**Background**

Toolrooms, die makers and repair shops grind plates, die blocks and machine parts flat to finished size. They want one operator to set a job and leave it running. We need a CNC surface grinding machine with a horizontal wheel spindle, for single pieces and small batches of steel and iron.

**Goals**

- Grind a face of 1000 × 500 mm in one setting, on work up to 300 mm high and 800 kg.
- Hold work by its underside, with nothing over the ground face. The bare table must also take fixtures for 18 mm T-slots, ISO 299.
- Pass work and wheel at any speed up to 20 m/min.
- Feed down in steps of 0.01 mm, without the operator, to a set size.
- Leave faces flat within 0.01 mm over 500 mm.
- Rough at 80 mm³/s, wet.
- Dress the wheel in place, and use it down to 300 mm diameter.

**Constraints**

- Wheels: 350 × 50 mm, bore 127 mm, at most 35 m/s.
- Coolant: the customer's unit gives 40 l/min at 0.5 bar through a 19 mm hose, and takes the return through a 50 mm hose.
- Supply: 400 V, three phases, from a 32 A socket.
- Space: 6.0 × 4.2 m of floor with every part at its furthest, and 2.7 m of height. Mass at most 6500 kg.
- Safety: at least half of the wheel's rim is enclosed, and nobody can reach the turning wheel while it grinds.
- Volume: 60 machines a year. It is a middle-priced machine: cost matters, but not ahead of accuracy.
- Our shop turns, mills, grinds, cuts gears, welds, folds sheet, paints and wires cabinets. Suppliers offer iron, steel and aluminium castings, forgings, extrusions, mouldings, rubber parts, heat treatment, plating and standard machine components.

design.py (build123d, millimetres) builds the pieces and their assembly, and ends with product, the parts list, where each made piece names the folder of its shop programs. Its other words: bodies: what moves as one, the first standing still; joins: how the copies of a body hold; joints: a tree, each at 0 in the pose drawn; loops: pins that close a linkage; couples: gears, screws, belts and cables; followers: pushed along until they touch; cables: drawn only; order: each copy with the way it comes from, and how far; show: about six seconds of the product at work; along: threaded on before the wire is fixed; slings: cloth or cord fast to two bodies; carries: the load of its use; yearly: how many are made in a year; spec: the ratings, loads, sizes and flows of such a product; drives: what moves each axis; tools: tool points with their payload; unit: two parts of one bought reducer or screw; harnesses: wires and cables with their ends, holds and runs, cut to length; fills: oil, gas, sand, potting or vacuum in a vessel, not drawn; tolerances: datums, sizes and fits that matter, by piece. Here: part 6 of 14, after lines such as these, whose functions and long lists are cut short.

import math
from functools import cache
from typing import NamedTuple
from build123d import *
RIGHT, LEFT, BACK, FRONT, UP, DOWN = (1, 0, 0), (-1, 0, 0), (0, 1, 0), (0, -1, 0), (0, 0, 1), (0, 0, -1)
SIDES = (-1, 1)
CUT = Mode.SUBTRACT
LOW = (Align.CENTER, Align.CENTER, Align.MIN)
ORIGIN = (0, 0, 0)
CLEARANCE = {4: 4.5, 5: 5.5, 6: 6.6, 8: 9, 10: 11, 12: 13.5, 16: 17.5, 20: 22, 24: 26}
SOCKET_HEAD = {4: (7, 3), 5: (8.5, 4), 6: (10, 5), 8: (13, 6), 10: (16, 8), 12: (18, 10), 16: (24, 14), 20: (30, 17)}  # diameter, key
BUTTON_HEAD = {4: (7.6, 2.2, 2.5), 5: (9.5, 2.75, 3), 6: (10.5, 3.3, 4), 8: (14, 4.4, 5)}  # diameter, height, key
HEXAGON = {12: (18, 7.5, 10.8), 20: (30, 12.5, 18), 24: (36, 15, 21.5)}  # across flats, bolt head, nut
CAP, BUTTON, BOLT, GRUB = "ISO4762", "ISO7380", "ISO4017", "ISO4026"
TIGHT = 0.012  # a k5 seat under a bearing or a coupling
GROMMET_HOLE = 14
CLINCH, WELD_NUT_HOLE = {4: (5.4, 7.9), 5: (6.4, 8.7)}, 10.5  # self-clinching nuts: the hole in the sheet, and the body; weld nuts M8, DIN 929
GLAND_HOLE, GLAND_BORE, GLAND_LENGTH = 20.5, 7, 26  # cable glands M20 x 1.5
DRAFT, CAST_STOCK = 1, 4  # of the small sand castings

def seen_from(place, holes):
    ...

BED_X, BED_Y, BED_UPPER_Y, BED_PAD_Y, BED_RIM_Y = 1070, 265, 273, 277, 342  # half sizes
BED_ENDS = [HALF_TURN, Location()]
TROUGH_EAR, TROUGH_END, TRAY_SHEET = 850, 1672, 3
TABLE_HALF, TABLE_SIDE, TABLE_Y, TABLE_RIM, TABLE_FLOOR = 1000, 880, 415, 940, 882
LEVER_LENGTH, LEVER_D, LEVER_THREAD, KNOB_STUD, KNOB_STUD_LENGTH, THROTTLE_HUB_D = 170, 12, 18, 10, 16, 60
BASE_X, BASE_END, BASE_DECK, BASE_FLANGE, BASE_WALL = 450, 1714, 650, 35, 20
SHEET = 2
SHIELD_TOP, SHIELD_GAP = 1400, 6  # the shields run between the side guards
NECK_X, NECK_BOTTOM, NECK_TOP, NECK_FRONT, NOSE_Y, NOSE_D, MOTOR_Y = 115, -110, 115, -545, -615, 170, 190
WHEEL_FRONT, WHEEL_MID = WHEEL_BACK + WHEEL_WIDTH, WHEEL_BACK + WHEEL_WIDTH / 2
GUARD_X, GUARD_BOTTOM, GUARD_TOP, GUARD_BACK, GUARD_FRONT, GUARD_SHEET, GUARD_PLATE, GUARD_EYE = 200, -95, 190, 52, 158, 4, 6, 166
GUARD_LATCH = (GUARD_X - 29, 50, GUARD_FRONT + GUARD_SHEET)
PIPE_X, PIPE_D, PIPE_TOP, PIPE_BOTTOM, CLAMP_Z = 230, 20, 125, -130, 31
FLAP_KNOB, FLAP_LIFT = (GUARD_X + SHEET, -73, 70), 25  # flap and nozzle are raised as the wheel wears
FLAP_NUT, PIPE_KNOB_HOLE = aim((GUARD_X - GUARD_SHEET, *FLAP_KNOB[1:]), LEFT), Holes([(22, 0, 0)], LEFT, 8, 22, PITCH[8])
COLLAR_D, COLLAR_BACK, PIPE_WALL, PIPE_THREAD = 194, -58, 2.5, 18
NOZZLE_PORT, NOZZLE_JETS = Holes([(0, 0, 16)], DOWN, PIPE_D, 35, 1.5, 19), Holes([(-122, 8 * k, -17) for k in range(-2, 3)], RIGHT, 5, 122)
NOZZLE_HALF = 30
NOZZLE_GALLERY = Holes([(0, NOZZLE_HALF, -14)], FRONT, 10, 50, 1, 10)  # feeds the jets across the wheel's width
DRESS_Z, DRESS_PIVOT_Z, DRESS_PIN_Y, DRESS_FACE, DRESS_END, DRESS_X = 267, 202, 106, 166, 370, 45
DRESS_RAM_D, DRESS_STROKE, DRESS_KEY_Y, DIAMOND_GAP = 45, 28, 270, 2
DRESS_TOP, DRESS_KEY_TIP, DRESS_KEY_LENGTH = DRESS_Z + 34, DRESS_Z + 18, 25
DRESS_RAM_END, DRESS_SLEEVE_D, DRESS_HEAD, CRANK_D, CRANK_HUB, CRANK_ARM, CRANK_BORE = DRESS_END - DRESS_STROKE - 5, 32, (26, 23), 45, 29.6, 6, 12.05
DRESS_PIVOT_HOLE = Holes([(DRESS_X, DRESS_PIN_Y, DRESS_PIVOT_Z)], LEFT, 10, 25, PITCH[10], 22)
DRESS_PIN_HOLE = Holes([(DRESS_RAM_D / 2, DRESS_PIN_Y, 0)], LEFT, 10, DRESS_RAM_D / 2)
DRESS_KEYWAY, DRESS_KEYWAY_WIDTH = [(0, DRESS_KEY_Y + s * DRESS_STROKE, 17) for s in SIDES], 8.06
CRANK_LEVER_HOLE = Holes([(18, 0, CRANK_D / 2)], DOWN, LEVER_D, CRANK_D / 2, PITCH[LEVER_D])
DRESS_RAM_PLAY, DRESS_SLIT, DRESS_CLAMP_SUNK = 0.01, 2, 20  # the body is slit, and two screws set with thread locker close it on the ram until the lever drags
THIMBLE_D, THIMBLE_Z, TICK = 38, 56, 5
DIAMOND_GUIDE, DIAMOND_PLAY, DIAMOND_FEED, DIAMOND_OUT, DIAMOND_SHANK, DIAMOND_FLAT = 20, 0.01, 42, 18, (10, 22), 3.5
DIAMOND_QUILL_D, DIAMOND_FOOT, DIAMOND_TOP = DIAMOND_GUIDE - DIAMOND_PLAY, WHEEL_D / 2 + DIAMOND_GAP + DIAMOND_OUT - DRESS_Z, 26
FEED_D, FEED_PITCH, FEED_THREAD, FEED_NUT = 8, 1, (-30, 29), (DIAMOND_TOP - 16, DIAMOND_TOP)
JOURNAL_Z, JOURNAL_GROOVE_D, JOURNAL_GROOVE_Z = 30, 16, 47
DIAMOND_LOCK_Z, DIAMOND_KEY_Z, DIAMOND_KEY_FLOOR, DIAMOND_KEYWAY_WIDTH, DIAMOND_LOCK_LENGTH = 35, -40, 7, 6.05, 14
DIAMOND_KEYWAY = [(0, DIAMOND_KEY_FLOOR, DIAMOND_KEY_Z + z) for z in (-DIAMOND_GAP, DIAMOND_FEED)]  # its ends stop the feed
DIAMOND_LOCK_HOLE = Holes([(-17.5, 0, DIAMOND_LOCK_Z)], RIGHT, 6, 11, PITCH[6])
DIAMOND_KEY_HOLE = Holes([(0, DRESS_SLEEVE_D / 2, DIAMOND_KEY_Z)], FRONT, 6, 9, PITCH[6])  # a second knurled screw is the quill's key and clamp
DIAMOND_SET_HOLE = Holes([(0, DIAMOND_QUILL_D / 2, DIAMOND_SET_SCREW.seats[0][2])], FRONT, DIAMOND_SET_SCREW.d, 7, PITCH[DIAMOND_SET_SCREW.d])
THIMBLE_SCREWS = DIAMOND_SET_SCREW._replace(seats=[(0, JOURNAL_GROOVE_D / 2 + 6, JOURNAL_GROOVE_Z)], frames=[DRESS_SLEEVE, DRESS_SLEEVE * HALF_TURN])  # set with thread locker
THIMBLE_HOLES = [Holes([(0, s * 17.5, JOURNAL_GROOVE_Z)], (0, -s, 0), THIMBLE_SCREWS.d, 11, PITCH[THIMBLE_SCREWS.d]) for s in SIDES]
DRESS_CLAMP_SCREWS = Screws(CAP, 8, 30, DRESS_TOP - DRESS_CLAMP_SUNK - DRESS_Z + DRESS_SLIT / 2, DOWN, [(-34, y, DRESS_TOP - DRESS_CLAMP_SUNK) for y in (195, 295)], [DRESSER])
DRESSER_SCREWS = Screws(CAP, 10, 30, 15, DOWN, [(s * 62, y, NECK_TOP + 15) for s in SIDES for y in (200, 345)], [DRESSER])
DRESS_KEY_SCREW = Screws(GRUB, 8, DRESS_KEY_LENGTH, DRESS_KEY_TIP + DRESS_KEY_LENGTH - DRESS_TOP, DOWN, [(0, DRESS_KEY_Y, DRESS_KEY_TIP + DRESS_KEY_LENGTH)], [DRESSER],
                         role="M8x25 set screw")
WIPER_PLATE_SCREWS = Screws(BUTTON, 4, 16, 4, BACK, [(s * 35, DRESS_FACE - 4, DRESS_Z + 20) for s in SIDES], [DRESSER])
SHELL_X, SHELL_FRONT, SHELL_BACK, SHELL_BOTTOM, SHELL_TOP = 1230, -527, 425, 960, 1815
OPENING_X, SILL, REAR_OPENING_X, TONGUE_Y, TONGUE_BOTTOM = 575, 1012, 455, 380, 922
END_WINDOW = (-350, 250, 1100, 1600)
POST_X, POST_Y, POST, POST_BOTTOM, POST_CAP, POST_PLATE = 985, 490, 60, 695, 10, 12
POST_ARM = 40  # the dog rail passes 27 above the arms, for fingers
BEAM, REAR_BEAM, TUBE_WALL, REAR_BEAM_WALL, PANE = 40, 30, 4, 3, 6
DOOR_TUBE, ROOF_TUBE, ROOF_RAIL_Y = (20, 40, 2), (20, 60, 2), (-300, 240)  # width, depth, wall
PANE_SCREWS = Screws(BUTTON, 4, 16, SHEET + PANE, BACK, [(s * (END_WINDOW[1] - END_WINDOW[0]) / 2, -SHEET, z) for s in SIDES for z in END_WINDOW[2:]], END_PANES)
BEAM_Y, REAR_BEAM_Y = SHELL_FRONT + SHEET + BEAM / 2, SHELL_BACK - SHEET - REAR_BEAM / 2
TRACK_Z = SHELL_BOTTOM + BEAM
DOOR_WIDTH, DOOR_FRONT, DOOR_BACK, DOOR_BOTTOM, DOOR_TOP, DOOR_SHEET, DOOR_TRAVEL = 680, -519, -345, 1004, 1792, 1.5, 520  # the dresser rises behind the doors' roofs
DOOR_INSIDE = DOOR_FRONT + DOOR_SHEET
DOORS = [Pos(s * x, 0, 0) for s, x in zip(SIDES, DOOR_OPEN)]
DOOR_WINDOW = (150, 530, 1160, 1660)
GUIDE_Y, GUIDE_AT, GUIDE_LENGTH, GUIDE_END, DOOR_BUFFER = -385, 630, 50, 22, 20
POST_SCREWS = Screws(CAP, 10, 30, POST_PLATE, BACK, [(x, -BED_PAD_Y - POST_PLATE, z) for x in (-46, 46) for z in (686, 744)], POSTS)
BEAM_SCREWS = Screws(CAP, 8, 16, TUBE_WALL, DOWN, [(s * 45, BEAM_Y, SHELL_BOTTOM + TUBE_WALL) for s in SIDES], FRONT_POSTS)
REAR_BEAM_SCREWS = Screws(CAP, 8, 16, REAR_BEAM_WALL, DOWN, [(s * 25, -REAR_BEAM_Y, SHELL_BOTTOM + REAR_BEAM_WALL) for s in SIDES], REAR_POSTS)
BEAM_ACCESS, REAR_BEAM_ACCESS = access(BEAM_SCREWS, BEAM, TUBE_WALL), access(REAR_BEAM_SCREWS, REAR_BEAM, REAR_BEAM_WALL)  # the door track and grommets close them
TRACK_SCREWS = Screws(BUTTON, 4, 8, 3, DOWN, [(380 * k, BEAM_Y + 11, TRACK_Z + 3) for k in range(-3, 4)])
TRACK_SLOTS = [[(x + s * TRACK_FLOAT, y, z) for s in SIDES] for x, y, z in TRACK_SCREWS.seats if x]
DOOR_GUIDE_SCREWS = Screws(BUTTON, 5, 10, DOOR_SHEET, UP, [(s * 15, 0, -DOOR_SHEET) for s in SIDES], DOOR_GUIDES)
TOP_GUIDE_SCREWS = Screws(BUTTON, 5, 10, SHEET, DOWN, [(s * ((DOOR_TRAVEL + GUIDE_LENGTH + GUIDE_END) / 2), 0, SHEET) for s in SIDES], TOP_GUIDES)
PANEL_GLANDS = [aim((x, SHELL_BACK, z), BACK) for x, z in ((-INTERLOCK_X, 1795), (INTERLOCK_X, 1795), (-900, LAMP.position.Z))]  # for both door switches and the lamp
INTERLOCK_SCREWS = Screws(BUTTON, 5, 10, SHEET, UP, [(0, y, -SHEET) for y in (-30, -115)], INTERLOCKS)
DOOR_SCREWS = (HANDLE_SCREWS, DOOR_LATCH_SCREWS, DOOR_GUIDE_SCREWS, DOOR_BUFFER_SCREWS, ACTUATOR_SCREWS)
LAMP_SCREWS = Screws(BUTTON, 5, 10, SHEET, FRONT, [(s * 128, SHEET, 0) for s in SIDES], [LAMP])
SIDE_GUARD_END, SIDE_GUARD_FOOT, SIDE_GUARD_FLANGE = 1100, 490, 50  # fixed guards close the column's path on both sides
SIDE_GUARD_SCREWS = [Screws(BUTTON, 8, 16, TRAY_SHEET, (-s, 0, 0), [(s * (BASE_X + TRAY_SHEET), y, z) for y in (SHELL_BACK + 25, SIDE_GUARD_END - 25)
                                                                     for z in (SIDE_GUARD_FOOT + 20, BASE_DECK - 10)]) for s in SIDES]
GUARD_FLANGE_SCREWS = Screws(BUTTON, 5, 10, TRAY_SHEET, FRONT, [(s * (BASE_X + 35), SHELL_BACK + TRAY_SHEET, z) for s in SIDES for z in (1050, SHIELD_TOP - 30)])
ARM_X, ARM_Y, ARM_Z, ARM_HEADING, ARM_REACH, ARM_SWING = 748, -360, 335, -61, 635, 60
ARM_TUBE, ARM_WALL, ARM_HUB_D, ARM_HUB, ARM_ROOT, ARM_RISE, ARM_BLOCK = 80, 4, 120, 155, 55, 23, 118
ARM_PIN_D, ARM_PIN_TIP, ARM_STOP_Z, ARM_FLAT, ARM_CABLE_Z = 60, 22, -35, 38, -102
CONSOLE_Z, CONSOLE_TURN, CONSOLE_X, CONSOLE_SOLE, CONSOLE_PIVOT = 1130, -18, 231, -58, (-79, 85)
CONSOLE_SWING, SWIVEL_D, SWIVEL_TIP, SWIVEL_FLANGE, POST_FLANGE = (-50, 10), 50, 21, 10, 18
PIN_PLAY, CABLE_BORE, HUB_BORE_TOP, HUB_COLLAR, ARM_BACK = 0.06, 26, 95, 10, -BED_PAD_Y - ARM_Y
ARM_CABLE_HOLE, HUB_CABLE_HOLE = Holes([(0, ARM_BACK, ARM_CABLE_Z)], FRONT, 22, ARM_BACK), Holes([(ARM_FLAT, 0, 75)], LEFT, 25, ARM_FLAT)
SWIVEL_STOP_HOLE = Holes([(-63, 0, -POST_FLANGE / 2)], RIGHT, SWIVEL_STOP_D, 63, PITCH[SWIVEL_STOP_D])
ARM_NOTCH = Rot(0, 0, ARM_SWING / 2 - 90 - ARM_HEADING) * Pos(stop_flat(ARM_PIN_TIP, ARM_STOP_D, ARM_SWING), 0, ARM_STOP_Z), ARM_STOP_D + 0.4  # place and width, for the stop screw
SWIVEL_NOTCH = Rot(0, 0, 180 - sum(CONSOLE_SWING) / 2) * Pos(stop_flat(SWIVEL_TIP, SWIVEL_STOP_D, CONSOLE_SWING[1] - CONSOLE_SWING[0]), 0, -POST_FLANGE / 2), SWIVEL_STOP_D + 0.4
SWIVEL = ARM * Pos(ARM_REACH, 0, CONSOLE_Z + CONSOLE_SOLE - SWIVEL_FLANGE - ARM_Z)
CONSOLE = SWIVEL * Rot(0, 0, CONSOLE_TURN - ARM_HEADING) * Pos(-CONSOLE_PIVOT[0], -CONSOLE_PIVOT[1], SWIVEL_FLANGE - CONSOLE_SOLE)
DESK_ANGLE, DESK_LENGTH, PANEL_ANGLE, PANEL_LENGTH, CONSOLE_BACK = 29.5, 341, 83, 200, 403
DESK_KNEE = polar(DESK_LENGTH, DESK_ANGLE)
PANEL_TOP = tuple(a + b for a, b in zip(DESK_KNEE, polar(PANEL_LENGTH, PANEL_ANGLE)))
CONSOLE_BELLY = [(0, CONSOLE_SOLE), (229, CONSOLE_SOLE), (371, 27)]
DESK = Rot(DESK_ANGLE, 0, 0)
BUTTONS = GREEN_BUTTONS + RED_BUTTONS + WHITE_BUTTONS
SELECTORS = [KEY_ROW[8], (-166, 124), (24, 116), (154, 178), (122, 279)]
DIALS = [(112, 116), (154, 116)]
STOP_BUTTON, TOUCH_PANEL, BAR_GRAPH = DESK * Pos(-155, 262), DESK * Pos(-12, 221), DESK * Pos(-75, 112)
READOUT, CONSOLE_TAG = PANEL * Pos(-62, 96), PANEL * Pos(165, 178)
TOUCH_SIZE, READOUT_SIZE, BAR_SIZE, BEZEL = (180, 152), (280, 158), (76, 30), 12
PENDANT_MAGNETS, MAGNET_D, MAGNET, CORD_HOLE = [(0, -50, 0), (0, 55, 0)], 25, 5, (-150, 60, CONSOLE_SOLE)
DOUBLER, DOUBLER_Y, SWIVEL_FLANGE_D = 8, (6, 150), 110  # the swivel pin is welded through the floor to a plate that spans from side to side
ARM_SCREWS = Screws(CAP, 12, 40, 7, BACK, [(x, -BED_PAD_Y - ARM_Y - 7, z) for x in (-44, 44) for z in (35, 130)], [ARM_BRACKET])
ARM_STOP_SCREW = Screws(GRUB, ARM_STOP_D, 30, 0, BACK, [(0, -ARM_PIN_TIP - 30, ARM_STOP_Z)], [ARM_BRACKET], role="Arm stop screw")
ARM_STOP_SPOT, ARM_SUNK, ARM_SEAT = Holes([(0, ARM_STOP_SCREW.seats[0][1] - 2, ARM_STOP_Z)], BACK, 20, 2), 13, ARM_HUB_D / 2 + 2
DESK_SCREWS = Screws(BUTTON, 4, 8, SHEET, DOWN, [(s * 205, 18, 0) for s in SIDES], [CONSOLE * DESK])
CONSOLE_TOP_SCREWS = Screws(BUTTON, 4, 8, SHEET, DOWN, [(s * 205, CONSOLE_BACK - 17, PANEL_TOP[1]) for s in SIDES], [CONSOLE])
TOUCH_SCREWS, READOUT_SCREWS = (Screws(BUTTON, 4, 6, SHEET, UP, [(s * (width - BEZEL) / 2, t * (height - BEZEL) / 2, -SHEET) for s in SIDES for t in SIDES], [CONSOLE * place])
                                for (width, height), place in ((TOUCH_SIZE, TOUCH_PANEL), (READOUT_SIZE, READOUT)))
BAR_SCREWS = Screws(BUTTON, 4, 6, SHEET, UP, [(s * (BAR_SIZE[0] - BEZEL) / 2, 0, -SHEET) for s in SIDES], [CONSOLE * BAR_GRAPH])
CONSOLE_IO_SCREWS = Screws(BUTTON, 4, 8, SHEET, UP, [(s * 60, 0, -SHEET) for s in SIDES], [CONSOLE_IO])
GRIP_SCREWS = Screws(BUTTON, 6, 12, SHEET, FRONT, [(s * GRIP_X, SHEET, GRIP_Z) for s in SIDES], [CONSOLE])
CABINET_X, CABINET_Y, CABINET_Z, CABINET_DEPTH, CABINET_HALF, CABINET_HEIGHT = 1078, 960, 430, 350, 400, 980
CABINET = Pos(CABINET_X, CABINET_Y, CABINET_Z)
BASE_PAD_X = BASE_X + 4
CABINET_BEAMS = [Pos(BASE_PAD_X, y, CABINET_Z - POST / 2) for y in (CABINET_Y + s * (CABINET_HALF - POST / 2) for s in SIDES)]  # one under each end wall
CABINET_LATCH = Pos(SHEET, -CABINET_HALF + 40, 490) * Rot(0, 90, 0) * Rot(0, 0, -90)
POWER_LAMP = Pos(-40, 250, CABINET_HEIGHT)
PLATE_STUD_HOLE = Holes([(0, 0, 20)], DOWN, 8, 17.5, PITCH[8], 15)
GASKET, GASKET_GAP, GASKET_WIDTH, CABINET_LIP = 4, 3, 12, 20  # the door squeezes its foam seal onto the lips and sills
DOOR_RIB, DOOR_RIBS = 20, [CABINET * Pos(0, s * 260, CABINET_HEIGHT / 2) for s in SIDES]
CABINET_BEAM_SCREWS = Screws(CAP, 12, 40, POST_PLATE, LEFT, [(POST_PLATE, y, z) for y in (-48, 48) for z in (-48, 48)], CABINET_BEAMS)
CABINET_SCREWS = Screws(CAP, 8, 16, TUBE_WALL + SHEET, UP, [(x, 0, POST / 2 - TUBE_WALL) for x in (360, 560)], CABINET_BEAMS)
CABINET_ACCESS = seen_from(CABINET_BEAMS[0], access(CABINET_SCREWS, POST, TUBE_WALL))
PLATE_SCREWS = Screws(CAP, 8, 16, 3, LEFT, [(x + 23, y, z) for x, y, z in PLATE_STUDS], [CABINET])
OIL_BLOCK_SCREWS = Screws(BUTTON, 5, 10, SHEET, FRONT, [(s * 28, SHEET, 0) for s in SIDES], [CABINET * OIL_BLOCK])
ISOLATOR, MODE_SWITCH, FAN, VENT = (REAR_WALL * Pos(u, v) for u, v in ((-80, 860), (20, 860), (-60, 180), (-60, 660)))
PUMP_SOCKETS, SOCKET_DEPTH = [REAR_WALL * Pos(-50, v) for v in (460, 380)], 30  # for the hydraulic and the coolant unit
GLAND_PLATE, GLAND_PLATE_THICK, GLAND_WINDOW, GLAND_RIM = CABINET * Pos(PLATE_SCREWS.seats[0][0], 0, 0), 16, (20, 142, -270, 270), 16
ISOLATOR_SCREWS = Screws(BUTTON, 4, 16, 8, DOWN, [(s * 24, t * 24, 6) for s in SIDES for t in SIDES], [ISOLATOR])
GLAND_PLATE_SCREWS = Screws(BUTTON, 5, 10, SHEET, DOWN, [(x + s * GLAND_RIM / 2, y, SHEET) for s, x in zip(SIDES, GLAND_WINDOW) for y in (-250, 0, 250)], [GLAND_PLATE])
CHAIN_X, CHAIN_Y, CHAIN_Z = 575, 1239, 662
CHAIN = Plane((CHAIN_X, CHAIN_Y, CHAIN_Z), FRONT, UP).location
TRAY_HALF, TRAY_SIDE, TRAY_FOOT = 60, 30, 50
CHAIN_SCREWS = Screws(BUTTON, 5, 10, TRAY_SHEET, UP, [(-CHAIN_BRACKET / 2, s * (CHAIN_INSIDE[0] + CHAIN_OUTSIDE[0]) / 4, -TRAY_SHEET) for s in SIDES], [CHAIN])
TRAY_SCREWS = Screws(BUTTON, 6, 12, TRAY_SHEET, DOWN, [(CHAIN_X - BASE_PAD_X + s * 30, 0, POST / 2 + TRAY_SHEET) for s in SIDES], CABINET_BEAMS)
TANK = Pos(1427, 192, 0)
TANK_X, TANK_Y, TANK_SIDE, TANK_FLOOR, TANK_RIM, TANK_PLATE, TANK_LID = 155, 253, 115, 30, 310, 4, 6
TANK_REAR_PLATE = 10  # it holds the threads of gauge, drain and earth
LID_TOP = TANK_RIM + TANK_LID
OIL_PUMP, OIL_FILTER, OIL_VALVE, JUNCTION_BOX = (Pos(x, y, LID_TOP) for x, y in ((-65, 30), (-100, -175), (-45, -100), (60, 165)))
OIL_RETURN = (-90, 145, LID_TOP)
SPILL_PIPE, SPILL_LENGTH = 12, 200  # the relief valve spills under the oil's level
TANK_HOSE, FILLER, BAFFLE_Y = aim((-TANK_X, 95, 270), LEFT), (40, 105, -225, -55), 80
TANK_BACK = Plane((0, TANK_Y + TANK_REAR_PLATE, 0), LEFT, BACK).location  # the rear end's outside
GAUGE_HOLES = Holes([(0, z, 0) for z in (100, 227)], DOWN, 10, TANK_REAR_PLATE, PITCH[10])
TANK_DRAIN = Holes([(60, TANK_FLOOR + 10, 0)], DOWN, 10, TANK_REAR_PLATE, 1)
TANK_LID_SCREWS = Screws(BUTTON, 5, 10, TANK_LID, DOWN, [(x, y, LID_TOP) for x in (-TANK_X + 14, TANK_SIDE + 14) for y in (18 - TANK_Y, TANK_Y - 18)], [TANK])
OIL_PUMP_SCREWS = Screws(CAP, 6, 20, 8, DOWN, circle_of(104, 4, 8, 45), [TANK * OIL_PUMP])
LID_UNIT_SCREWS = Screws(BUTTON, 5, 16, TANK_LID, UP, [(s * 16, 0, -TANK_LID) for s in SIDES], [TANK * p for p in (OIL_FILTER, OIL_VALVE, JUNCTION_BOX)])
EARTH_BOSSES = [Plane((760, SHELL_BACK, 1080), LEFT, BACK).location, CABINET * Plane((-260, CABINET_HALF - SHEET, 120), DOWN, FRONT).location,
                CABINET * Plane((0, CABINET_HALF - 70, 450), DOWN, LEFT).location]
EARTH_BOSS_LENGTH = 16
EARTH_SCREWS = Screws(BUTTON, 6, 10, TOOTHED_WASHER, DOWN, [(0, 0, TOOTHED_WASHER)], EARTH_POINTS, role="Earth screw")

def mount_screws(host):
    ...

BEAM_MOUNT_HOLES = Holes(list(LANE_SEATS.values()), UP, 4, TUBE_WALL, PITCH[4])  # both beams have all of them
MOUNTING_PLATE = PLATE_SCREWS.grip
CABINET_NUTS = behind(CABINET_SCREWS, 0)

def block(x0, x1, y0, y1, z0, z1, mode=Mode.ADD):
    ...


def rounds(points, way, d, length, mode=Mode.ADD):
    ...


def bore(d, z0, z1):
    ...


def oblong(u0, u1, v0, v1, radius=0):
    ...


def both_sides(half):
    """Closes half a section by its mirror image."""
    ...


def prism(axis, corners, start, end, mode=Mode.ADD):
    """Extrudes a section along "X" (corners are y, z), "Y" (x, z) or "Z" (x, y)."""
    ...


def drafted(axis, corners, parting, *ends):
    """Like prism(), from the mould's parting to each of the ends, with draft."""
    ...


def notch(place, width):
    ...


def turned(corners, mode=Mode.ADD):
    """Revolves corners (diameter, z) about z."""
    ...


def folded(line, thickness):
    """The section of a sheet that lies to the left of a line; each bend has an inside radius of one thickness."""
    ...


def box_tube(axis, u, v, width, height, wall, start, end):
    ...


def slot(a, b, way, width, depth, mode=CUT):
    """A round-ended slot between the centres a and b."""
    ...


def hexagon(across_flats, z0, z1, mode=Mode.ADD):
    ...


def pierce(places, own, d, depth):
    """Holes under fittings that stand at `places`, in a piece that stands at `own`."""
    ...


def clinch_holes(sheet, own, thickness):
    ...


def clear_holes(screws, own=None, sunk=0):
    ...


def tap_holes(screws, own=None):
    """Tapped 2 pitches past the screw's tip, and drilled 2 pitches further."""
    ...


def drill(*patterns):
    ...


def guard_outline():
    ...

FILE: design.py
def make_guard_rim():
    with BuildPart() as rim:
        prism("Z", folded([(GUARD_X, GUARD_BOTTOM + 11), (GUARD_X, GUARD_TOP), (-GUARD_X, GUARD_TOP), (-GUARD_X, GUARD_BOTTOM + 45)], GUARD_SHEET), GUARD_BACK, GUARD_FRONT)
        slot((0, GUARD_TOP, GUARD_BACK), (0, GUARD_TOP, WHEEL_MID + DRESS_STROKE), FRONT, DIAMOND_GUIDE + 3, GUARD_SHEET)  # for the diamond's quill
        pierce([FLAP_NUT], Location(), WELD_NUT_HOLE, GUARD_SHEET)
    return rim.part


def make_guard_door():
    with BuildPart() as door:
        prism("Z", guard_outline(), GUARD_FRONT, GUARD_FRONT + GUARD_SHEET)
        rounds([GUARD_LATCH], DOWN, 16, GUARD_SHEET, CUT)
    return door.part


def make_latch_lug():
    with BuildPart() as lug:
        block(-10, 0, -15, 15, -12, -GASKET_GAP)
    return lug.part


def make_spark_hood():
    left, front = -GUARD_X - 47, GUARD_FRONT - 18
    with BuildPart() as hood:
        prism("Y", folded([(-GUARD_X, front), (left, front), (left, GUARD_BACK), (-GUARD_X, GUARD_BACK)], SHEET), GUARD_BOTTOM, GUARD_TOP - 24)
        prism("Z", [(left, GUARD_BOTTOM), (left + 42, GUARD_BOTTOM), (left + 5, GUARD_BOTTOM + 40), (left, GUARD_BOTTOM + 40)], GUARD_BACK, front, CUT)
    return hood.part


def make_guard_flap():
    with BuildPart() as flap:
        prism("Z", folded([(GUARD_X, -50), (GUARD_X, GUARD_BOTTOM - 17), (142, GUARD_BOTTOM - 37)], SHEET), GUARD_BACK + 1, WHEEL_FRONT + 12)
        slot(Vector(FLAP_KNOB) - (0, FLAP_LIFT, 0), FLAP_KNOB, LEFT, 8.4, 2 * SHEET)
    return flap.part


def make_pipe_clamp():
    with BuildPart() as clamp:
        block(GUARD_X - PIPE_X, 22, -16, 16, -20, 20)
        bore(PIPE_D + 0.2, -20, 20)
        drill(PIPE_KNOB_HOLE)
    return clamp.part


def make_coolant_pipe():
    with BuildPart() as pipe:
        turned(oblong(PIPE_D - 2 * PIPE_WALL, PIPE_D, PIPE_BOTTOM, PIPE_TOP))
    return pipe.part


def make_nozzle():
    with BuildPart() as nozzle:
        prism("Y", [(16, 16), (-16, 16), (-16, -4, 9), (-122, -12), (-122, -22), (16, -22, 4)], -NOZZLE_HALF, NOZZLE_HALF)
        drill(NOZZLE_PORT, NOZZLE_GALLERY, NOZZLE_JETS)
    return nozzle.part


def dresser_body_casting():
    with BuildPart() as body:
        prism("X", [(DRESS_FACE, NECK_TOP), (DRESS_END, NECK_TOP), (DRESS_END, DRESS_TOP, 8), (DRESS_FACE, DRESS_TOP), (DRESS_FACE, DRESS_Z - 34), (DRESS_PIN_Y - 32, DRESS_Z - 34, 8),
                    (DRESS_PIN_Y - 32, DRESS_PIVOT_Z - 28, 8)], -DRESS_X, DRESS_X)
        prism("Z", oblong(-78, 78, DRESS_FACE + 12, DRESS_END, 8), NECK_TOP, NECK_TOP + DRESSER_SCREWS.grip)
        prism("X", oblong(DRESS_FACE + 30, DRESS_END - 30, NECK_TOP + 35, DRESS_Z - 45, 15), -DRESS_X, DRESS_X - 15, CUT)  # cored
    return body.part


def make_dresser_body():
    with BuildPart() as body:
        add(dresser_body_casting())
        rounds([(0, DRESS_FACE, DRESS_Z)], BACK, DRESS_RAM_D, DRESS_END - DRESS_FACE, CUT)
        block(-DRESS_X, 0, DRESS_FACE, DRESS_END, DRESS_Z - DRESS_SLIT / 2, DRESS_Z + DRESS_SLIT / 2, CUT)
        clear_holes(DRESS_CLAMP_SCREWS, sunk=DRESS_CLAMP_SUNK)
        tap_holes(DRESS_CLAMP_SCREWS)
        drill(DRESS_PIVOT_HOLE)
        clear_holes(DRESSER_SCREWS)
        tap_holes(DRESS_KEY_SCREW)
        tap_holes(WIPER_PLATE_SCREWS)
    return body.part


def make_wiper_plate():
    with BuildPart() as plate:
        prism("Y", oblong(-DRESS_X, DRESS_X, DRESS_Z - 33, DRESS_Z + 33, 5), DRESS_FACE - WIPER_PLATE_SCREWS.grip, DRESS_FACE)
        rounds([(0, DRESS_FACE, DRESS_Z)], FRONT, DRESS_RAM_D + 0.5, WIPER_PLATE_SCREWS.grip, CUT)
        clear_holes(WIPER_PLATE_SCREWS)
    return plate.part


def make_dresser_ram():
    half, top = DRESS_HEAD
    with BuildPart() as ram:
        rounds([ORIGIN], BACK, DRESS_RAM_D - DRESS_RAM_PLAY, DRESS_RAM_END)
        block(-half, half, -half, half, -top, top)
        bore(DRESS_SLEEVE_D, -top, top)
        drill(DRESS_PIN_HOLE)
        slot(*DRESS_KEYWAY, UP, DRESS_KEYWAY_WIDTH, 8)  # keeps it upright, and ends the stroke
    return ram.part


def make_dresser_sleeve():
    with BuildPart() as sleeve:
        turned([(DIAMOND_GUIDE, DIAMOND_FOOT), (31, DIAMOND_FOOT), (31, -23), (DRESS_SLEEVE_D + 0.05, -22), (DRESS_SLEEVE_D + 0.05, 23), (35, 23), (35, THIMBLE_Z), (DIAMOND_GUIDE, THIMBLE_Z)])
        drill(DIAMOND_LOCK_HOLE, DIAMOND_KEY_HOLE, *THIMBLE_HOLES)
    return sleeve.part


def make_diamond_quill():
    (shank, deep), (nut, top) = DIAMOND_SHANK, FEED_NUT
    with BuildPart() as quill:
        turned(oblong(FEED_D, DIAMOND_QUILL_D, DIAMOND_FOOT, top))
        bore(FEED_D + 0.5, DIAMOND_FOOT, nut)
        bore(shank, DIAMOND_FOOT, DIAMOND_FOOT + deep)
        slot(*DIAMOND_KEYWAY, BACK, DIAMOND_KEYWAY_WIDTH, DIAMOND_GUIDE / 2)
        drill(DIAMOND_SET_HOLE)
    return quill.part


def make_diamond_screw():
    """Two set screws in its groove keep it in the sleeve; one of the thimble's 50 ticks is 0.02 mm."""
    tip, journal, half = FEED_THREAD[0], DIAMOND_GUIDE - 0.04, THIMBLE_SCREWS.d / 2
    with BuildPart() as screw:
        turned([(0, tip), (FEED_D - 2, tip), (FEED_D, tip + 1), (FEED_D, JOURNAL_Z), (journal, JOURNAL_Z), (journal, THIMBLE_Z), (THIMBLE_D, THIMBLE_Z),
                (THIMBLE_D, 74), (34, 77), (12, 77), (10, 95), (0, 95)])
        turned(oblong(JOURNAL_GROOVE_D, DIAMOND_GUIDE, JOURNAL_GROOVE_Z - half, JOURNAL_GROOVE_Z + half), CUT)
        with PolarLocations(THIMBLE_D / 2, 50):
            Cylinder(0.3, TICK + THIMBLE_Z, align=LOW, mode=CUT)
    return screw.part


def make_dresser_crank():
    reach = DRESS_Z - DRESS_PIVOT_Z
    with BuildPart() as crank:
        with BuildSketch(Plane.YZ) as arm:
            Circle(CRANK_D / 2)
            SlotCenterPoint((0, (reach + 8) / 2), (0, reach + 8), 20)
            fillet(arm.vertices().filter_by_position(Axis.Y, 1, CRANK_D / 2), 8)
        extrude(amount=CRANK_ARM)
        rounds([ORIGIN], RIGHT, CRANK_D, CRANK_HUB)
        slot((0, 0, reach - 1), (0, 0, reach + 8), RIGHT, 10.06, CRANK_ARM)
        rounds([ORIGIN], RIGHT, CRANK_BORE, CRANK_HUB, CUT)
        drill(CRANK_LEVER_HOLE)
    return crank.part


def make_dresser_lever():
    with BuildPart() as lever:
        turned([(0, 0), (LEVER_D - 2, 0), (LEVER_D, 1), (LEVER_D, 80), (20, 180), (KNOB_STUD, 180), (KNOB_STUD, 196), (0, 196)])
    return lever.part


# ======== Enclosure and doors

def make_bracket_plate():
    with BuildPart() as plate:
        prism("Y", oblong(-60, 60, 670, 760, 4), -BED_PAD_Y - POST_PLATE, -BED_PAD_Y)
        clear_holes(POST_SCREWS)
    return plate.part


def make_bracket_arm():
    with BuildPart() as arm:
        box_tube("Y", 0, POST_BOTTOM + POST_ARM / 2, POST, POST_ARM, TUBE_WALL, -POST_Y + POST / 2, -BED_PAD_Y - POST_PLATE)
    return arm.part


def make_bracket_post():
    with BuildPart() as post:
        box_tube("Z", 0, -POST_Y, POST, POST, TUBE_WALL, POST_BOTTOM, SHELL_BOTTOM - POST_CAP)
    return post.part


def make_front_post_cap():
    with BuildPart() as cap:
        prism("Z", oblong(-58, 58, -POST_Y - POST / 2, -POST_Y + POST / 2, 4), SHELL_BOTTOM - POST_CAP, SHELL_BOTTOM)
        tap_holes(BEAM_SCREWS)
    return cap.part

def make_rear_post_cap():
    with BuildPart() as cap:
        prism("Z", oblong(-40, 40, -POST_Y - POST / 2, -REAR_BEAM_Y + REAR_BEAM / 2, 4), SHELL_BOTTOM - POST_CAP, SHELL_BOTTOM)
        tap_holes(REAR_BEAM_SCREWS)
    return cap.part


def make_front_beam():
    with BuildPart() as beam:
        box_tube("X", BEAM_Y, SHELL_BOTTOM + BEAM / 2, BEAM, BEAM, TUBE_WALL, -SHELL_X + SHEET, SHELL_X - SHEET)
        clear_holes(BEAM_SCREWS, Location())
        drill(BEAM_ACCESS)
        tap_holes(TRACK_SCREWS)
    return beam.part


REAR_BEAM_LENGTH = SHELL_X - REAR_OPENING_X - 3 * SHEET
REAR_BEAMS = [Pos(s * (SHELL_X - SHEET), REAR_BEAM_Y, SHELL_BOTTOM) * end for s, end in zip(SIDES, BED_ENDS)]


def make_rear_beam():
    with BuildPart() as beam:
        box_tube("X", 0, REAR_BEAM / 2, REAR_BEAM, REAR_BEAM, REAR_BEAM_WALL, -REAR_BEAM_LENGTH, 0)
        clear_holes(REAR_BEAM_SCREWS, REAR_BEAMS[1])
        drill(seen_from(REAR_BEAMS[1], REAR_BEAM_ACCESS))
    return beam.part


def make_splash_flap():
    with BuildPart() as flap:
        block(-REAR_BEAM_LENGTH / 2, REAR_BEAM_LENGTH / 2, -3, 0, -45, 20)
    return flap.part


def make_front_panel():
    with BuildPart() as panel:
        prism("Y", both_sides([(SHELL_X, SHELL_BOTTOM), (SHELL_X, SHELL_TOP), (OPENING_X, SHELL_TOP), (OPENING_X, SILL, 45)]), SHELL_FRONT, SHELL_FRONT + SHEET)
    return panel.part


def make_right_end_panel():
    """End wall and roof; its tongue reaches down into the table's wing."""
    front, back = SHELL_FRONT + SHEET, SHELL_BACK - SHEET
    with BuildPart() as panel:
        prism("Y", folded([(SHELL_X, TONGUE_BOTTOM), (SHELL_X, SHELL_TOP), (OPENING_X, SHELL_TOP)], SHEET), front, back)
        for edge, tongue in ((front, -TONGUE_Y), (back, TONGUE_Y)):
            block(SHELL_X - SHEET, SHELL_X, edge, tongue, TONGUE_BOTTOM, SHELL_BOTTOM, CUT)
        prism("X", oblong(*END_WINDOW, 35), SHELL_X - SHEET, SHELL_X, CUT)
        for screws in (TOP_GUIDE_SCREWS, INTERLOCK_SCREWS, PANE_SCREWS):
            clear_holes(screws, Location())
    return panel.part


def mirrored(piece):
    with BuildPart() as other:
        add(mirror(piece, Plane.YZ, mode=Mode.PRIVATE))
    return other.part


def make_left_end_panel():
    return mirrored(make_right_end_panel())


def pane(window):
    """Polycarbonate, bonded inside the sheet with a lap of 20."""
    u0, u1, v0, v1 = window
    with BuildPart() as glazing:
        prism("Y", oblong((u0 - u1) / 2 - 20, (u1 - u0) / 2 + 20, v0 - 20, v1 + 20, 40), 0, PANE)
    return glazing.part


def make_end_window():
    with BuildPart() as window:
        add(pane(END_WINDOW))
        clear_holes(PANE_SCREWS)
    return window.part


def make_door_window():
    return pane(DOOR_WINDOW)


def make_right_rear_panel():
    with BuildPart() as panel:
        prism("Z", folded([(SHELL_X, SHELL_BACK), (REAR_OPENING_X, SHELL_BACK), (REAR_OPENING_X, SHELL_BACK - 32)], SHEET), SHELL_BOTTOM, SHELL_TOP)
        pierce(PANEL_GLANDS[1:2], Location(), GLAND_HOLE, SHEET)
        clinch_holes("Right rear panel", Location(), SHEET)
    return panel.part


def make_left_rear_panel():
    with BuildPart() as panel:
        add(mirrored(make_right_rear_panel()))
        pierce(PANEL_GLANDS[2:], Location(), GLAND_HOLE, SHEET)
        clear_holes(LAMP_SCREWS, Location())
    return panel.part


def make_side_guard():
    """Both flanges are pierced, so that it fits either side."""
    edge = BASE_X + SIDE_GUARD_FLANGE
    with BuildPart() as guard:
        prism("Z", folded([(edge, SIDE_GUARD_END), (BASE_X, SIDE_GUARD_END), (BASE_X, SHELL_BACK), (edge, SHELL_BACK)], TRAY_SHEET), SIDE_GUARD_FOOT, SHIELD_TOP)
        clear_holes(SIDE_GUARD_SCREWS[1])
        rounds([(x, SHELL_BACK, z) for x, _, z in GUARD_FLANGE_SCREWS.seats], BACK, CLEARANCE[GUARD_FLANGE_SCREWS.d], SIDE_GUARD_END - SHELL_BACK, CUT)
    return guard.part


def make_drip_sheet():
    """Leads what runs off the doors and the front wall over the table's rim."""
    root = BEAM_Y + BEAM / 2
    with BuildPart() as sheet:
        prism("X", folded([(root, TRACK_Z - 6), (root, SHELL_BOTTOM + 15), (25 - TABLE_Y, SHELL_BOTTOM - 3)], DOOR_SHEET), SHEET - SHELL_X, SHELL_X - SHEET)
    return sheet.part


def make_roof_rail():
    """Stiffens the roof's free edge, beside the door's guide and lock."""
    with BuildPart() as rail:
        box_tube("Y", 0, -ROOF_TUBE[1] / 2, *ROOF_TUBE, *ROOF_RAIL_Y)
    return rail.part


def make_roof_seal():
    with BuildPart() as seal:
        block(-8, 8, *ROOF_RAIL_Y, -ROOF_TUBE[1] - 32, -ROOF_TUBE[1])
    return seal.part


def make_door_track():
    groove = DOOR_INSIDE + 10
    with BuildPart() as track:
        prism("X", [(groove + y, TRACK_Z + z) for y, z in ((-7.5, 0), (20, 0), (20, 3), (7.5, 3), (7.5, 8), (4.3, 8), (4.3, 3), (-4.3, 3), (-4.3, 8), (-7.5, 8))], -SHELL_X + 20, SHELL_X - 20)
        for ends in TRACK_SLOTS:
            slot(*ends, DOWN, CLEARANCE[TRACK_SCREWS.d], TRACK_SCREWS.grip)
        clear_holes(TRACK_SCREWS._replace(seats=[seat for seat in TRACK_SCREWS.seats if not seat[0]]))
    return track.part


def make_top_guide():
    """The ends of its slot are the door's stops."""
    half = (DOOR_TRAVEL + GUIDE_LENGTH) / 2
    with BuildPart() as guide:
        block(-half - GUIDE_END, half + GUIDE_END, -16, 16, -8, 0)
        block(-half, half, -4.3, 4.3, -8, 0, CUT)
        tap_holes(TOP_GUIDE_SCREWS)
    return guide.part


def door_sheet(k):
    with BuildPart() as door:
        prism("X", folded([(DOOR_BACK, DOOR_TOP - 25), (DOOR_BACK, DOOR_TOP), (DOOR_FRONT, DOOR_TOP), (DOOR_FRONT, DOOR_BOTTOM)], DOOR_SHEET), *sorted((0, SIDES[k] * DOOR_WIDTH)))
        prism("Y", [(SIDES[k] * x, z, radius) for x, z, radius in oblong(*DOOR_WINDOW, 35)], DOOR_FRONT, DOOR_INSIDE, CUT)
        for screws in DOOR_SCREWS:
            clear_holes(screws, DOORS[k])
    return door.part


def make_right_door():
    return door_sheet(1)


def make_left_door():
    return door_sheet(0)


def make_door_stile():
    with BuildPart() as stile:
        box_tube("Z", 0, DOOR_INSIDE + 20, *DOOR_TUBE, SILL + 2, DOOR_TOP - 4)
    return stile.part


def make_door_rail():
    with BuildPart() as rail:
        box_tube("Y", 0, DOOR_TOP - DOOR_SHEET - 20, *DOOR_TUBE, DOOR_INSIDE + 40, DOOR_BACK - 4)
    return rail.part


def make_door_bar():
    """Two of them close the door's frame, so that it neither sags nor twists."""
    width, depth, wall = DOOR_TUBE
    with BuildPart() as bar:
        box_tube("X", DOOR_INSIDE + depth / 2, 0, depth, width, wall, width - DOOR_WIDTH / 2, DOOR_WIDTH / 2 - width)
    return bar.part


def make_door_guide():
    top = SHELL_TOP - SHEET - DOOR_TOP - 0.5
    with BuildPart() as guide:
        prism("X", both_sides([(10, 0), (10, top - 8.5), (4, top - 8.5), (4, top)]), -GUIDE_LENGTH / 2, GUIDE_LENGTH / 2)
        tap_holes(DOOR_GUIDE_SCREWS)
    return guide.part


def make_roller_stud():
    with BuildPart() as stud:
        turned([(0, 0), (14, 0), (14, 6), (10 + TIGHT / 2, 6), (10 + TIGHT / 2, 13.5), (9, 14), (0, 14)])
    return stud.part


# ======== Console and arm

def arm_bracket_casting():
    """Parted through the pin's axis; without its core."""
    front, back = -ARM_PIN_TIP - ARM_STOP_SCREW.length - 1.5, ARM_BACK + CAST_STOCK
    with BuildPart() as casting:
        drafted("X", [(front, -ARM_BLOCK), (back, -ARM_BLOCK), (back, ARM_HUB), (ARM_BACK - 20, ARM_HUB), (ARM_BACK - 20, CAST_STOCK, 3), (front, CAST_STOCK)], 0, -62, 62)
        fillet([edge for edge in casting.edges() if abs(edge.center().X) > 60 and edge.center().Y < front + 2], 22)
    return casting.part


def make_arm_bracket():
    with BuildPart() as bracket:
        add(arm_bracket_casting())
        split(bisect_by=Plane.XZ.offset(-ARM_BACK))
        block(-70, 70, -70, ARM_SEAT, 0, ARM_HUB, CUT)
        bore(ARM_PIN_D, -ARM_BLOCK, 0)
        drill(ARM_CABLE_HOLE, ARM_STOP_SPOT)
        clear_holes(ARM_SCREWS, sunk=ARM_SUNK)
        tap_holes(ARM_STOP_SCREW)
    return bracket.part


def make_arm_hub():
    pin = ARM_PIN_D - PIN_PLAY
    with BuildPart() as hub:
        turned([(CABLE_BORE, -85), (ARM_PIN_D - 3, -85), (pin, -82), (pin, 0), (ARM_HUB_D, 0), (ARM_HUB_D, ARM_HUB, 4), (0, ARM_HUB), (0, HUB_BORE_TOP), (CABLE_BORE, HUB_BORE_TOP)])
        block(ARM_FLAT, ARM_HUB_D, -60, 60, HUB_COLLAR, ARM_HUB, CUT)  # seat of the arm
        drill(HUB_CABLE_HOLE)
        notch(*ARM_NOTCH)
    return hub.part


ARM_KNEE = Pos(ARM_REACH, 0, ARM_ROOT + ARM_REACH * math.tan(math.radians(ARM_RISE)))
ARM_MITRE = ARM_KNEE * Rot(0, (90 - ARM_RISE) / 2, 0)


def make_arm_tube():
    with BuildPart() as tube:
        with Locations(ARM_KNEE * Rot(0, -ARM_RISE, 0)):
            box_tube("X", 0, 0, ARM_TUBE, ARM_TUBE, ARM_WALL, -ARM_REACH - 100, ARM_TUBE)
        split(bisect_by=Plane(ARM_MITRE), keep=Keep.BOTTOM)
        split(bisect_by=Plane.YZ.offset(ARM_FLAT))
    return tube.part


def make_arm_post():
    with BuildPart() as post:
        box_tube("Z", ARM_REACH, 0, ARM_TUBE, ARM_TUBE, ARM_WALL, 0, SWIVEL.position.Z - ARM_Z - POST_FLANGE)
        split(bisect_by=Plane(ARM_MITRE))
    return post.part


def make_swivel_socket():
    with BuildPart() as socket:
        turned([(SWIVEL_D, 0), (126, 0), (126, -POST_FLANGE), (ARM_TUBE - 10, -POST_FLANGE), (ARM_TUBE - 10, -70), (SWIVEL_D, -70)])
        drill(SWIVEL_STOP_HOLE)
    return socket.part


def make_swivel_pin():
    shank = SWIVEL_D - PIN_PLAY
    with BuildPart() as pin:
        turned([(CABLE_BORE, SWIVEL_FLANGE + SHEET), (SWIVEL_FLANGE_D, SWIVEL_FLANGE + SHEET), (SWIVEL_FLANGE_D, 0), (shank, 0), (shank, -66), (SWIVEL_D - 3, -68), (CABLE_BORE, -68)])
        notch(*SWIVEL_NOTCH)
    return pin.part


def under_desk(v):
    """The point (y, z) on the desk sheet's underside, v up the slope."""
    point = (DESK * Pos(0, v, -SHEET)).position
    return point.Y, point.Z


def make_console_shell():
    top = PANEL_TOP[1] - SHEET
    line = [under_desk(28), (0, -SHEET / math.cos(math.radians(DESK_ANGLE))), *CONSOLE_BELLY, (CONSOLE_BACK, top), (CONSOLE_BACK - 28, top)]
    with BuildPart() as shell:
        prism("X", folded(line, SHEET), -CONSOLE_X + SHEET, CONSOLE_X - SHEET)
        rounds([(*CONSOLE_PIVOT, CONSOLE_SOLE)], UP, SWIVEL_FLANGE_D + 6, SHEET, CUT)
        rounds([CORD_HOLE], UP, GLAND_HOLE, SHEET, CUT)
        clear_holes(GRIP_SCREWS)
        clear_holes(CONSOLE_IO_SCREWS, CONSOLE)
        clinch_holes("Console shell", CONSOLE, SHEET)
    return shell.part


def make_console_doubler():
    with BuildPart() as plate:
        prism("Z", oblong(SHEET - CONSOLE_X, CONSOLE_X - SHEET, *DOUBLER_Y, 4), 0, DOUBLER)
        rounds([(*CONSOLE_PIVOT, 0)], UP, 30, DOUBLER, CUT)
        rounds([(*CORD_HOLE[:2], 0)], UP, 36, DOUBLER, CUT)  # room for the gland's nut
    return plate.part


def make_console_side():
    with BuildPart() as side:
        prism("X", [(0, 0), *[(y, z, 2 * SHEET) for y, z in CONSOLE_BELLY], (CONSOLE_BACK, PANEL_TOP[1]), (*PANEL_TOP, 2 * SHEET), DESK_KNEE], -SHEET / 2, SHEET / 2)
    return side.part


def make_console_face():
    with BuildPart() as face:
        prism("X", folded([(CONSOLE_BACK, PANEL_TOP[1]), PANEL_TOP, DESK_KNEE, (0, 0)], SHEET), -CONSOLE_X + SHEET + 0.3, CONSOLE_X - SHEET - 0.3)
        with Locations(*[DESK * Pos(*p) for p in BUTTONS + SELECTORS], STOP_BUTTON):
            bore(22.3, -SHEET, 0)  # 22 hole, IEC 60947-5-1
            block(-1.6, 1.6, 0, 12.95, -SHEET, 0, CUT)
        with Locations(*[DESK * Pos(*p) for p in DIALS]):
            bore(10.3, -SHEET, 0)
        for place, (width, height) in ((TOUCH_PANEL, TOUCH_SIZE), (READOUT, READOUT_SIZE), (BAR_GRAPH, BAR_SIZE)):
            with Locations(place):
                block(BEZEL - width / 2, width / 2 - BEZEL, BEZEL - height / 2, height / 2 - BEZEL, -SHEET, 0, CUT)
        for screws in (DESK_SCREWS, CONSOLE_TOP_SCREWS, TOUCH_SCREWS, READOUT_SCREWS, BAR_SCREWS):
            clear_holes(screws, CONSOLE)
    return face.part


def make_console_tag():
    with BuildPart() as tag:
        prism("Z", oblong(-46, 46, -12, 12, 3), 0, 2)
    return tag.part


# ======== Cabinet and oil tank

def make_cabinet_beam():
    with BuildPart() as beam:
        box_tube("X", 0, 0, POST, POST, TUBE_WALL, POST_PLATE, CABINET_X - BASE_PAD_X)
        clear_holes(CABINET_SCREWS)
        drill(CABINET_ACCESS, BEAM_MOUNT_HOLES)
        tap_holes(TRAY_SCREWS)
    return beam.part


def make_cabinet_beam_plate():
    with BuildPart() as plate:
        prism("X", oblong(-66, 66, -66, 66, 5), 0, POST_PLATE)
        clear_holes(CABINET_BEAM_SCREWS)
    return plate.part


def make_chain_tray():
    """The chain's lower run lies between its sides; its legs stand on both beams."""
    rear, front = (CHAIN_Y - beam.position.Y + s * POST / 2 for s, beam in zip((1, -1), CABINET_BEAMS[::-1]))
    sole, leg = CABINET_Z - CHAIN_Z, TRAY_HALF - 3 * TRAY_SHEET
    with BuildPart() as tray:
        prism("Y", folded([(rear - TRAY_FOOT, sole), (rear, sole), (rear, -TRAY_SHEET), (front, -TRAY_SHEET), (front, sole), (front + TRAY_FOOT, sole)], TRAY_SHEET), -leg, leg)
        prism("X", folded([(-TRAY_HALF, TRAY_SIDE), (-TRAY_HALF, -TRAY_SHEET), (TRAY_HALF, -TRAY_SHEET), (TRAY_HALF, TRAY_SIDE)], TRAY_SHEET), rear + 22, front - 22)
        clear_holes(TRAY_SCREWS, CHAIN)
        clear_holes(CHAIN_SCREWS)
    return tray.part


def make_cabinet_shell():
    half, front = CABINET_HALF, -GASKET_GAP
    with BuildPart() as shell:
        prism("Z", folded([(front, half - CABINET_LIP), (front, half), (-CABINET_DEPTH, half), (-CABINET_DEPTH, -half), (front, -half), (front, CABINET_LIP - half)], SHEET),
              SHEET, CABINET_HEIGHT - SHEET)
        with Locations(*[CABINET.inverse() * grille for grille in (FAN, VENT)]):
            block(-62, 62, -62, 62, -SHEET, 0, CUT)
        pierce([ISOLATOR], CABINET, 12, SHEET)
        pierce([MODE_SWITCH], CABINET, 22.3, SHEET)
        pierce(PUMP_SOCKETS, CABINET, GLAND_HOLE, SHEET)
        clear_holes(OIL_BLOCK_SCREWS, CABINET)
        clear_holes(ISOLATOR_SCREWS, CABINET)
        clinch_holes("Cabinet shell", CABINET, SHEET)
    return shell.part


def make_cabinet_floor():
    with BuildPart() as floor:
        prism("Z", oblong(-CABINET_DEPTH, 0, -CABINET_HALF, CABINET_HALF, 2 * SHEET), 0, SHEET)
        with Locations(CABINET.inverse() * GLAND_PLATE):
            prism("Z", oblong(*GLAND_WINDOW, 5), 0, SHEET, CUT)
        clear_holes(GLAND_PLATE_SCREWS, CABINET)
        pierce(CABINET_NUTS, CABINET, WELD_NUT_HOLE, SHEET)
    return floor.part


def make_cabinet_roof():
    with BuildPart() as roof:
        prism("Z", oblong(-CABINET_DEPTH, 0, -CABINET_HALF, CABINET_HALF, 2 * SHEET), CABINET_HEIGHT - SHEET, CABINET_HEIGHT)
        rounds([POWER_LAMP.position], DOWN, 22.3, SHEET, CUT)
    return roof.part


def make_cabinet_door():
    with BuildPart() as door:
        prism("Y", folded([(SHEET, 1), (SHEET, CABINET_HEIGHT + 5), (-18, CABINET_HEIGHT + 5)], SHEET), -CABINET_HALF, CABINET_HALF)
        rounds([CABINET_LATCH.position], LEFT, 16, SHEET, CUT)
    return door.part


def make_cabinet_sill():
    with BuildPart() as sill:
        block(-SHEET, 0, CABINET_LIP - CABINET_HALF, CABINET_HALF - CABINET_LIP, 0, CABINET_LIP - SHEET)
    return sill.part


def make_cabinet_door_rib():
    half = CABINET_HEIGHT / 2 - 2 * CABINET_LIP
    with BuildPart() as rib:
        box_tube("Z", -DOOR_RIB / 2, 0, DOOR_RIB, DOOR_RIB, SHEET, -half, half)
    return rib.part


def make_plate_stud():
    with BuildPart() as stud:
        Cylinder(10, 20, align=LOW)
        drill(PLATE_STUD_HOLE)
    return stud.part


def make_earth_boss():
    with BuildPart() as boss:
        Cylinder(7, EARTH_BOSS_LENGTH, align=LOW)
        tap_holes(EARTH_SCREWS, EARTH_BOSSES[0])
    return boss.part


def make_mounting_plate():
    face = PLATE_SCREWS.seats[0][0]
    with BuildPart() as plate:
        prism("X", oblong(-355, 355, 45, CABINET_HEIGHT - 45, 5), face - MOUNTING_PLATE, face)
        clear_holes(PLATE_SCREWS)
        clinch_holes("Mounting plate", CABINET, MOUNTING_PLATE)
    return plate.part


def make_tank_body():
    with BuildPart() as body:
        prism("Y", folded([(-TANK_X + 25, TANK_RIM), (-TANK_X, TANK_RIM), (-TANK_X, TANK_FLOOR), (TANK_SIDE - SHEET, TANK_FLOOR)], SHEET), -TANK_Y, TANK_Y)
        pierce([TANK_HOSE], Location(), GROMMET_HOLE, SHEET)
        clinch_holes("Tank body", TANK, SHEET)
    return body.part


def make_tank_side():
    with BuildPart() as side:
        prism("Y", folded([(TANK_SIDE, TANK_FLOOR), (TANK_SIDE, TANK_RIM - SHEET), (TANK_SIDE + 25, TANK_RIM - SHEET)], SHEET), -TANK_Y, TANK_Y)
        clinch_holes("Tank side", TANK, SHEET)
    return side.part


TANK_END = oblong(-TANK_X, TANK_X, 0, LID_TOP + 6, 3)
TANK_REAR_TAPPED = (EARTH_SCREWS, mount_screws("Tank rear end-1"))


def make_tank_end():
    with BuildPart() as end:
        prism("Y", TANK_END, -TANK_PLATE / 2, TANK_PLATE / 2)
    return end.part


def make_tank_rear_end():
    with BuildPart() as end:
        prism("Z", TANK_END, -TANK_REAR_PLATE, 0)
        drill(GAUGE_HOLES, TANK_DRAIN)
        for screws in TANK_REAR_TAPPED:
            tap_holes(screws, TANK * TANK_BACK)
    return end.part


def make_tank_baffle():  # it parts the returning oil from the pump
    left, right, floor = SHEET - TANK_X, TANK_SIDE - SHEET, TANK_FLOOR + SHEET
    with BuildPart() as baffle:
        prism("Y", [(left + 8, floor), (right - 30, floor), (right, floor + 30), (right, 220), (left, 220), (left, floor + 8)], BAFFLE_Y, BAFFLE_Y + SHEET)
    return baffle.part


def make_filler_screen():
    x0, x1, y0, y1 = FILLER
    with BuildPart() as screen:
        prism("Z", oblong(x0 - 6, x1 + 6, y0 - 10, y1 + 10, 4), TANK_RIM - SHEET, TANK_RIM)
        with Locations(*[(x, 0, TANK_RIM) for x in range(x0 + 5, x1 - 3, 7)]):
            slot((0, y0 + 8, 0), (0, y1 - 8, 0), DOWN, 2.5, SHEET)
    return screen.part


def make_tank_lid():
    with BuildPart() as lid:
        block(-TANK_X, TANK_SIDE + 25, -TANK_Y + 1, TANK_Y - 1, TANK_RIM, LID_TOP)
        prism("Z", oblong(*FILLER, 6), TANK_RIM, LID_TOP, CUT)
        rounds([OIL_PUMP.position], DOWN, 64, TANK_LID, CUT)
        rounds([OIL_RETURN], DOWN, 28, TANK_LID, CUT)
        rounds([OIL_VALVE.position], DOWN, SPILL_PIPE + 2, TANK_LID, CUT)
        clear_holes(TANK_LID_SCREWS)
        clear_holes(LID_UNIT_SCREWS, TANK)
        tap_holes(OIL_PUMP_SCREWS, TANK)
    return lid.part

# ======== Standard parts and bought units

@cache
def make_screw(standard, d, length):
    with BuildPart() as screw:
        turned([(0, 0), (d, 0), (d, 0.6 - length), (d - 1.2, -length), (0, -length)])
        if standard == CAP:
            head, key = SOCKET_HEAD[d]
            turned([(0, 0), (head, 0), (head, 0.9 * d), (head - 0.2 * d, d), (0, d)])
            hexagon(key, 0.45 * d, d, CUT)
        elif standard == BUTTON:
            head, height, key = BUTTON_HEAD[d]
            turned([(0, 0), (head, 0), (head, 0.15 * height), (0.75 * head, 0.75 * height, height), (1.25 * key, height), (0, height)])
            hexagon(key, 0.35 * height, height, CUT)
        elif standard == BOLT:
            hexagon(HEXAGON[d][0], 0, HEXAGON[d][1])
        else:
            hexagon(d / 2, -d / 2, 0, CUT)
    return screw.part
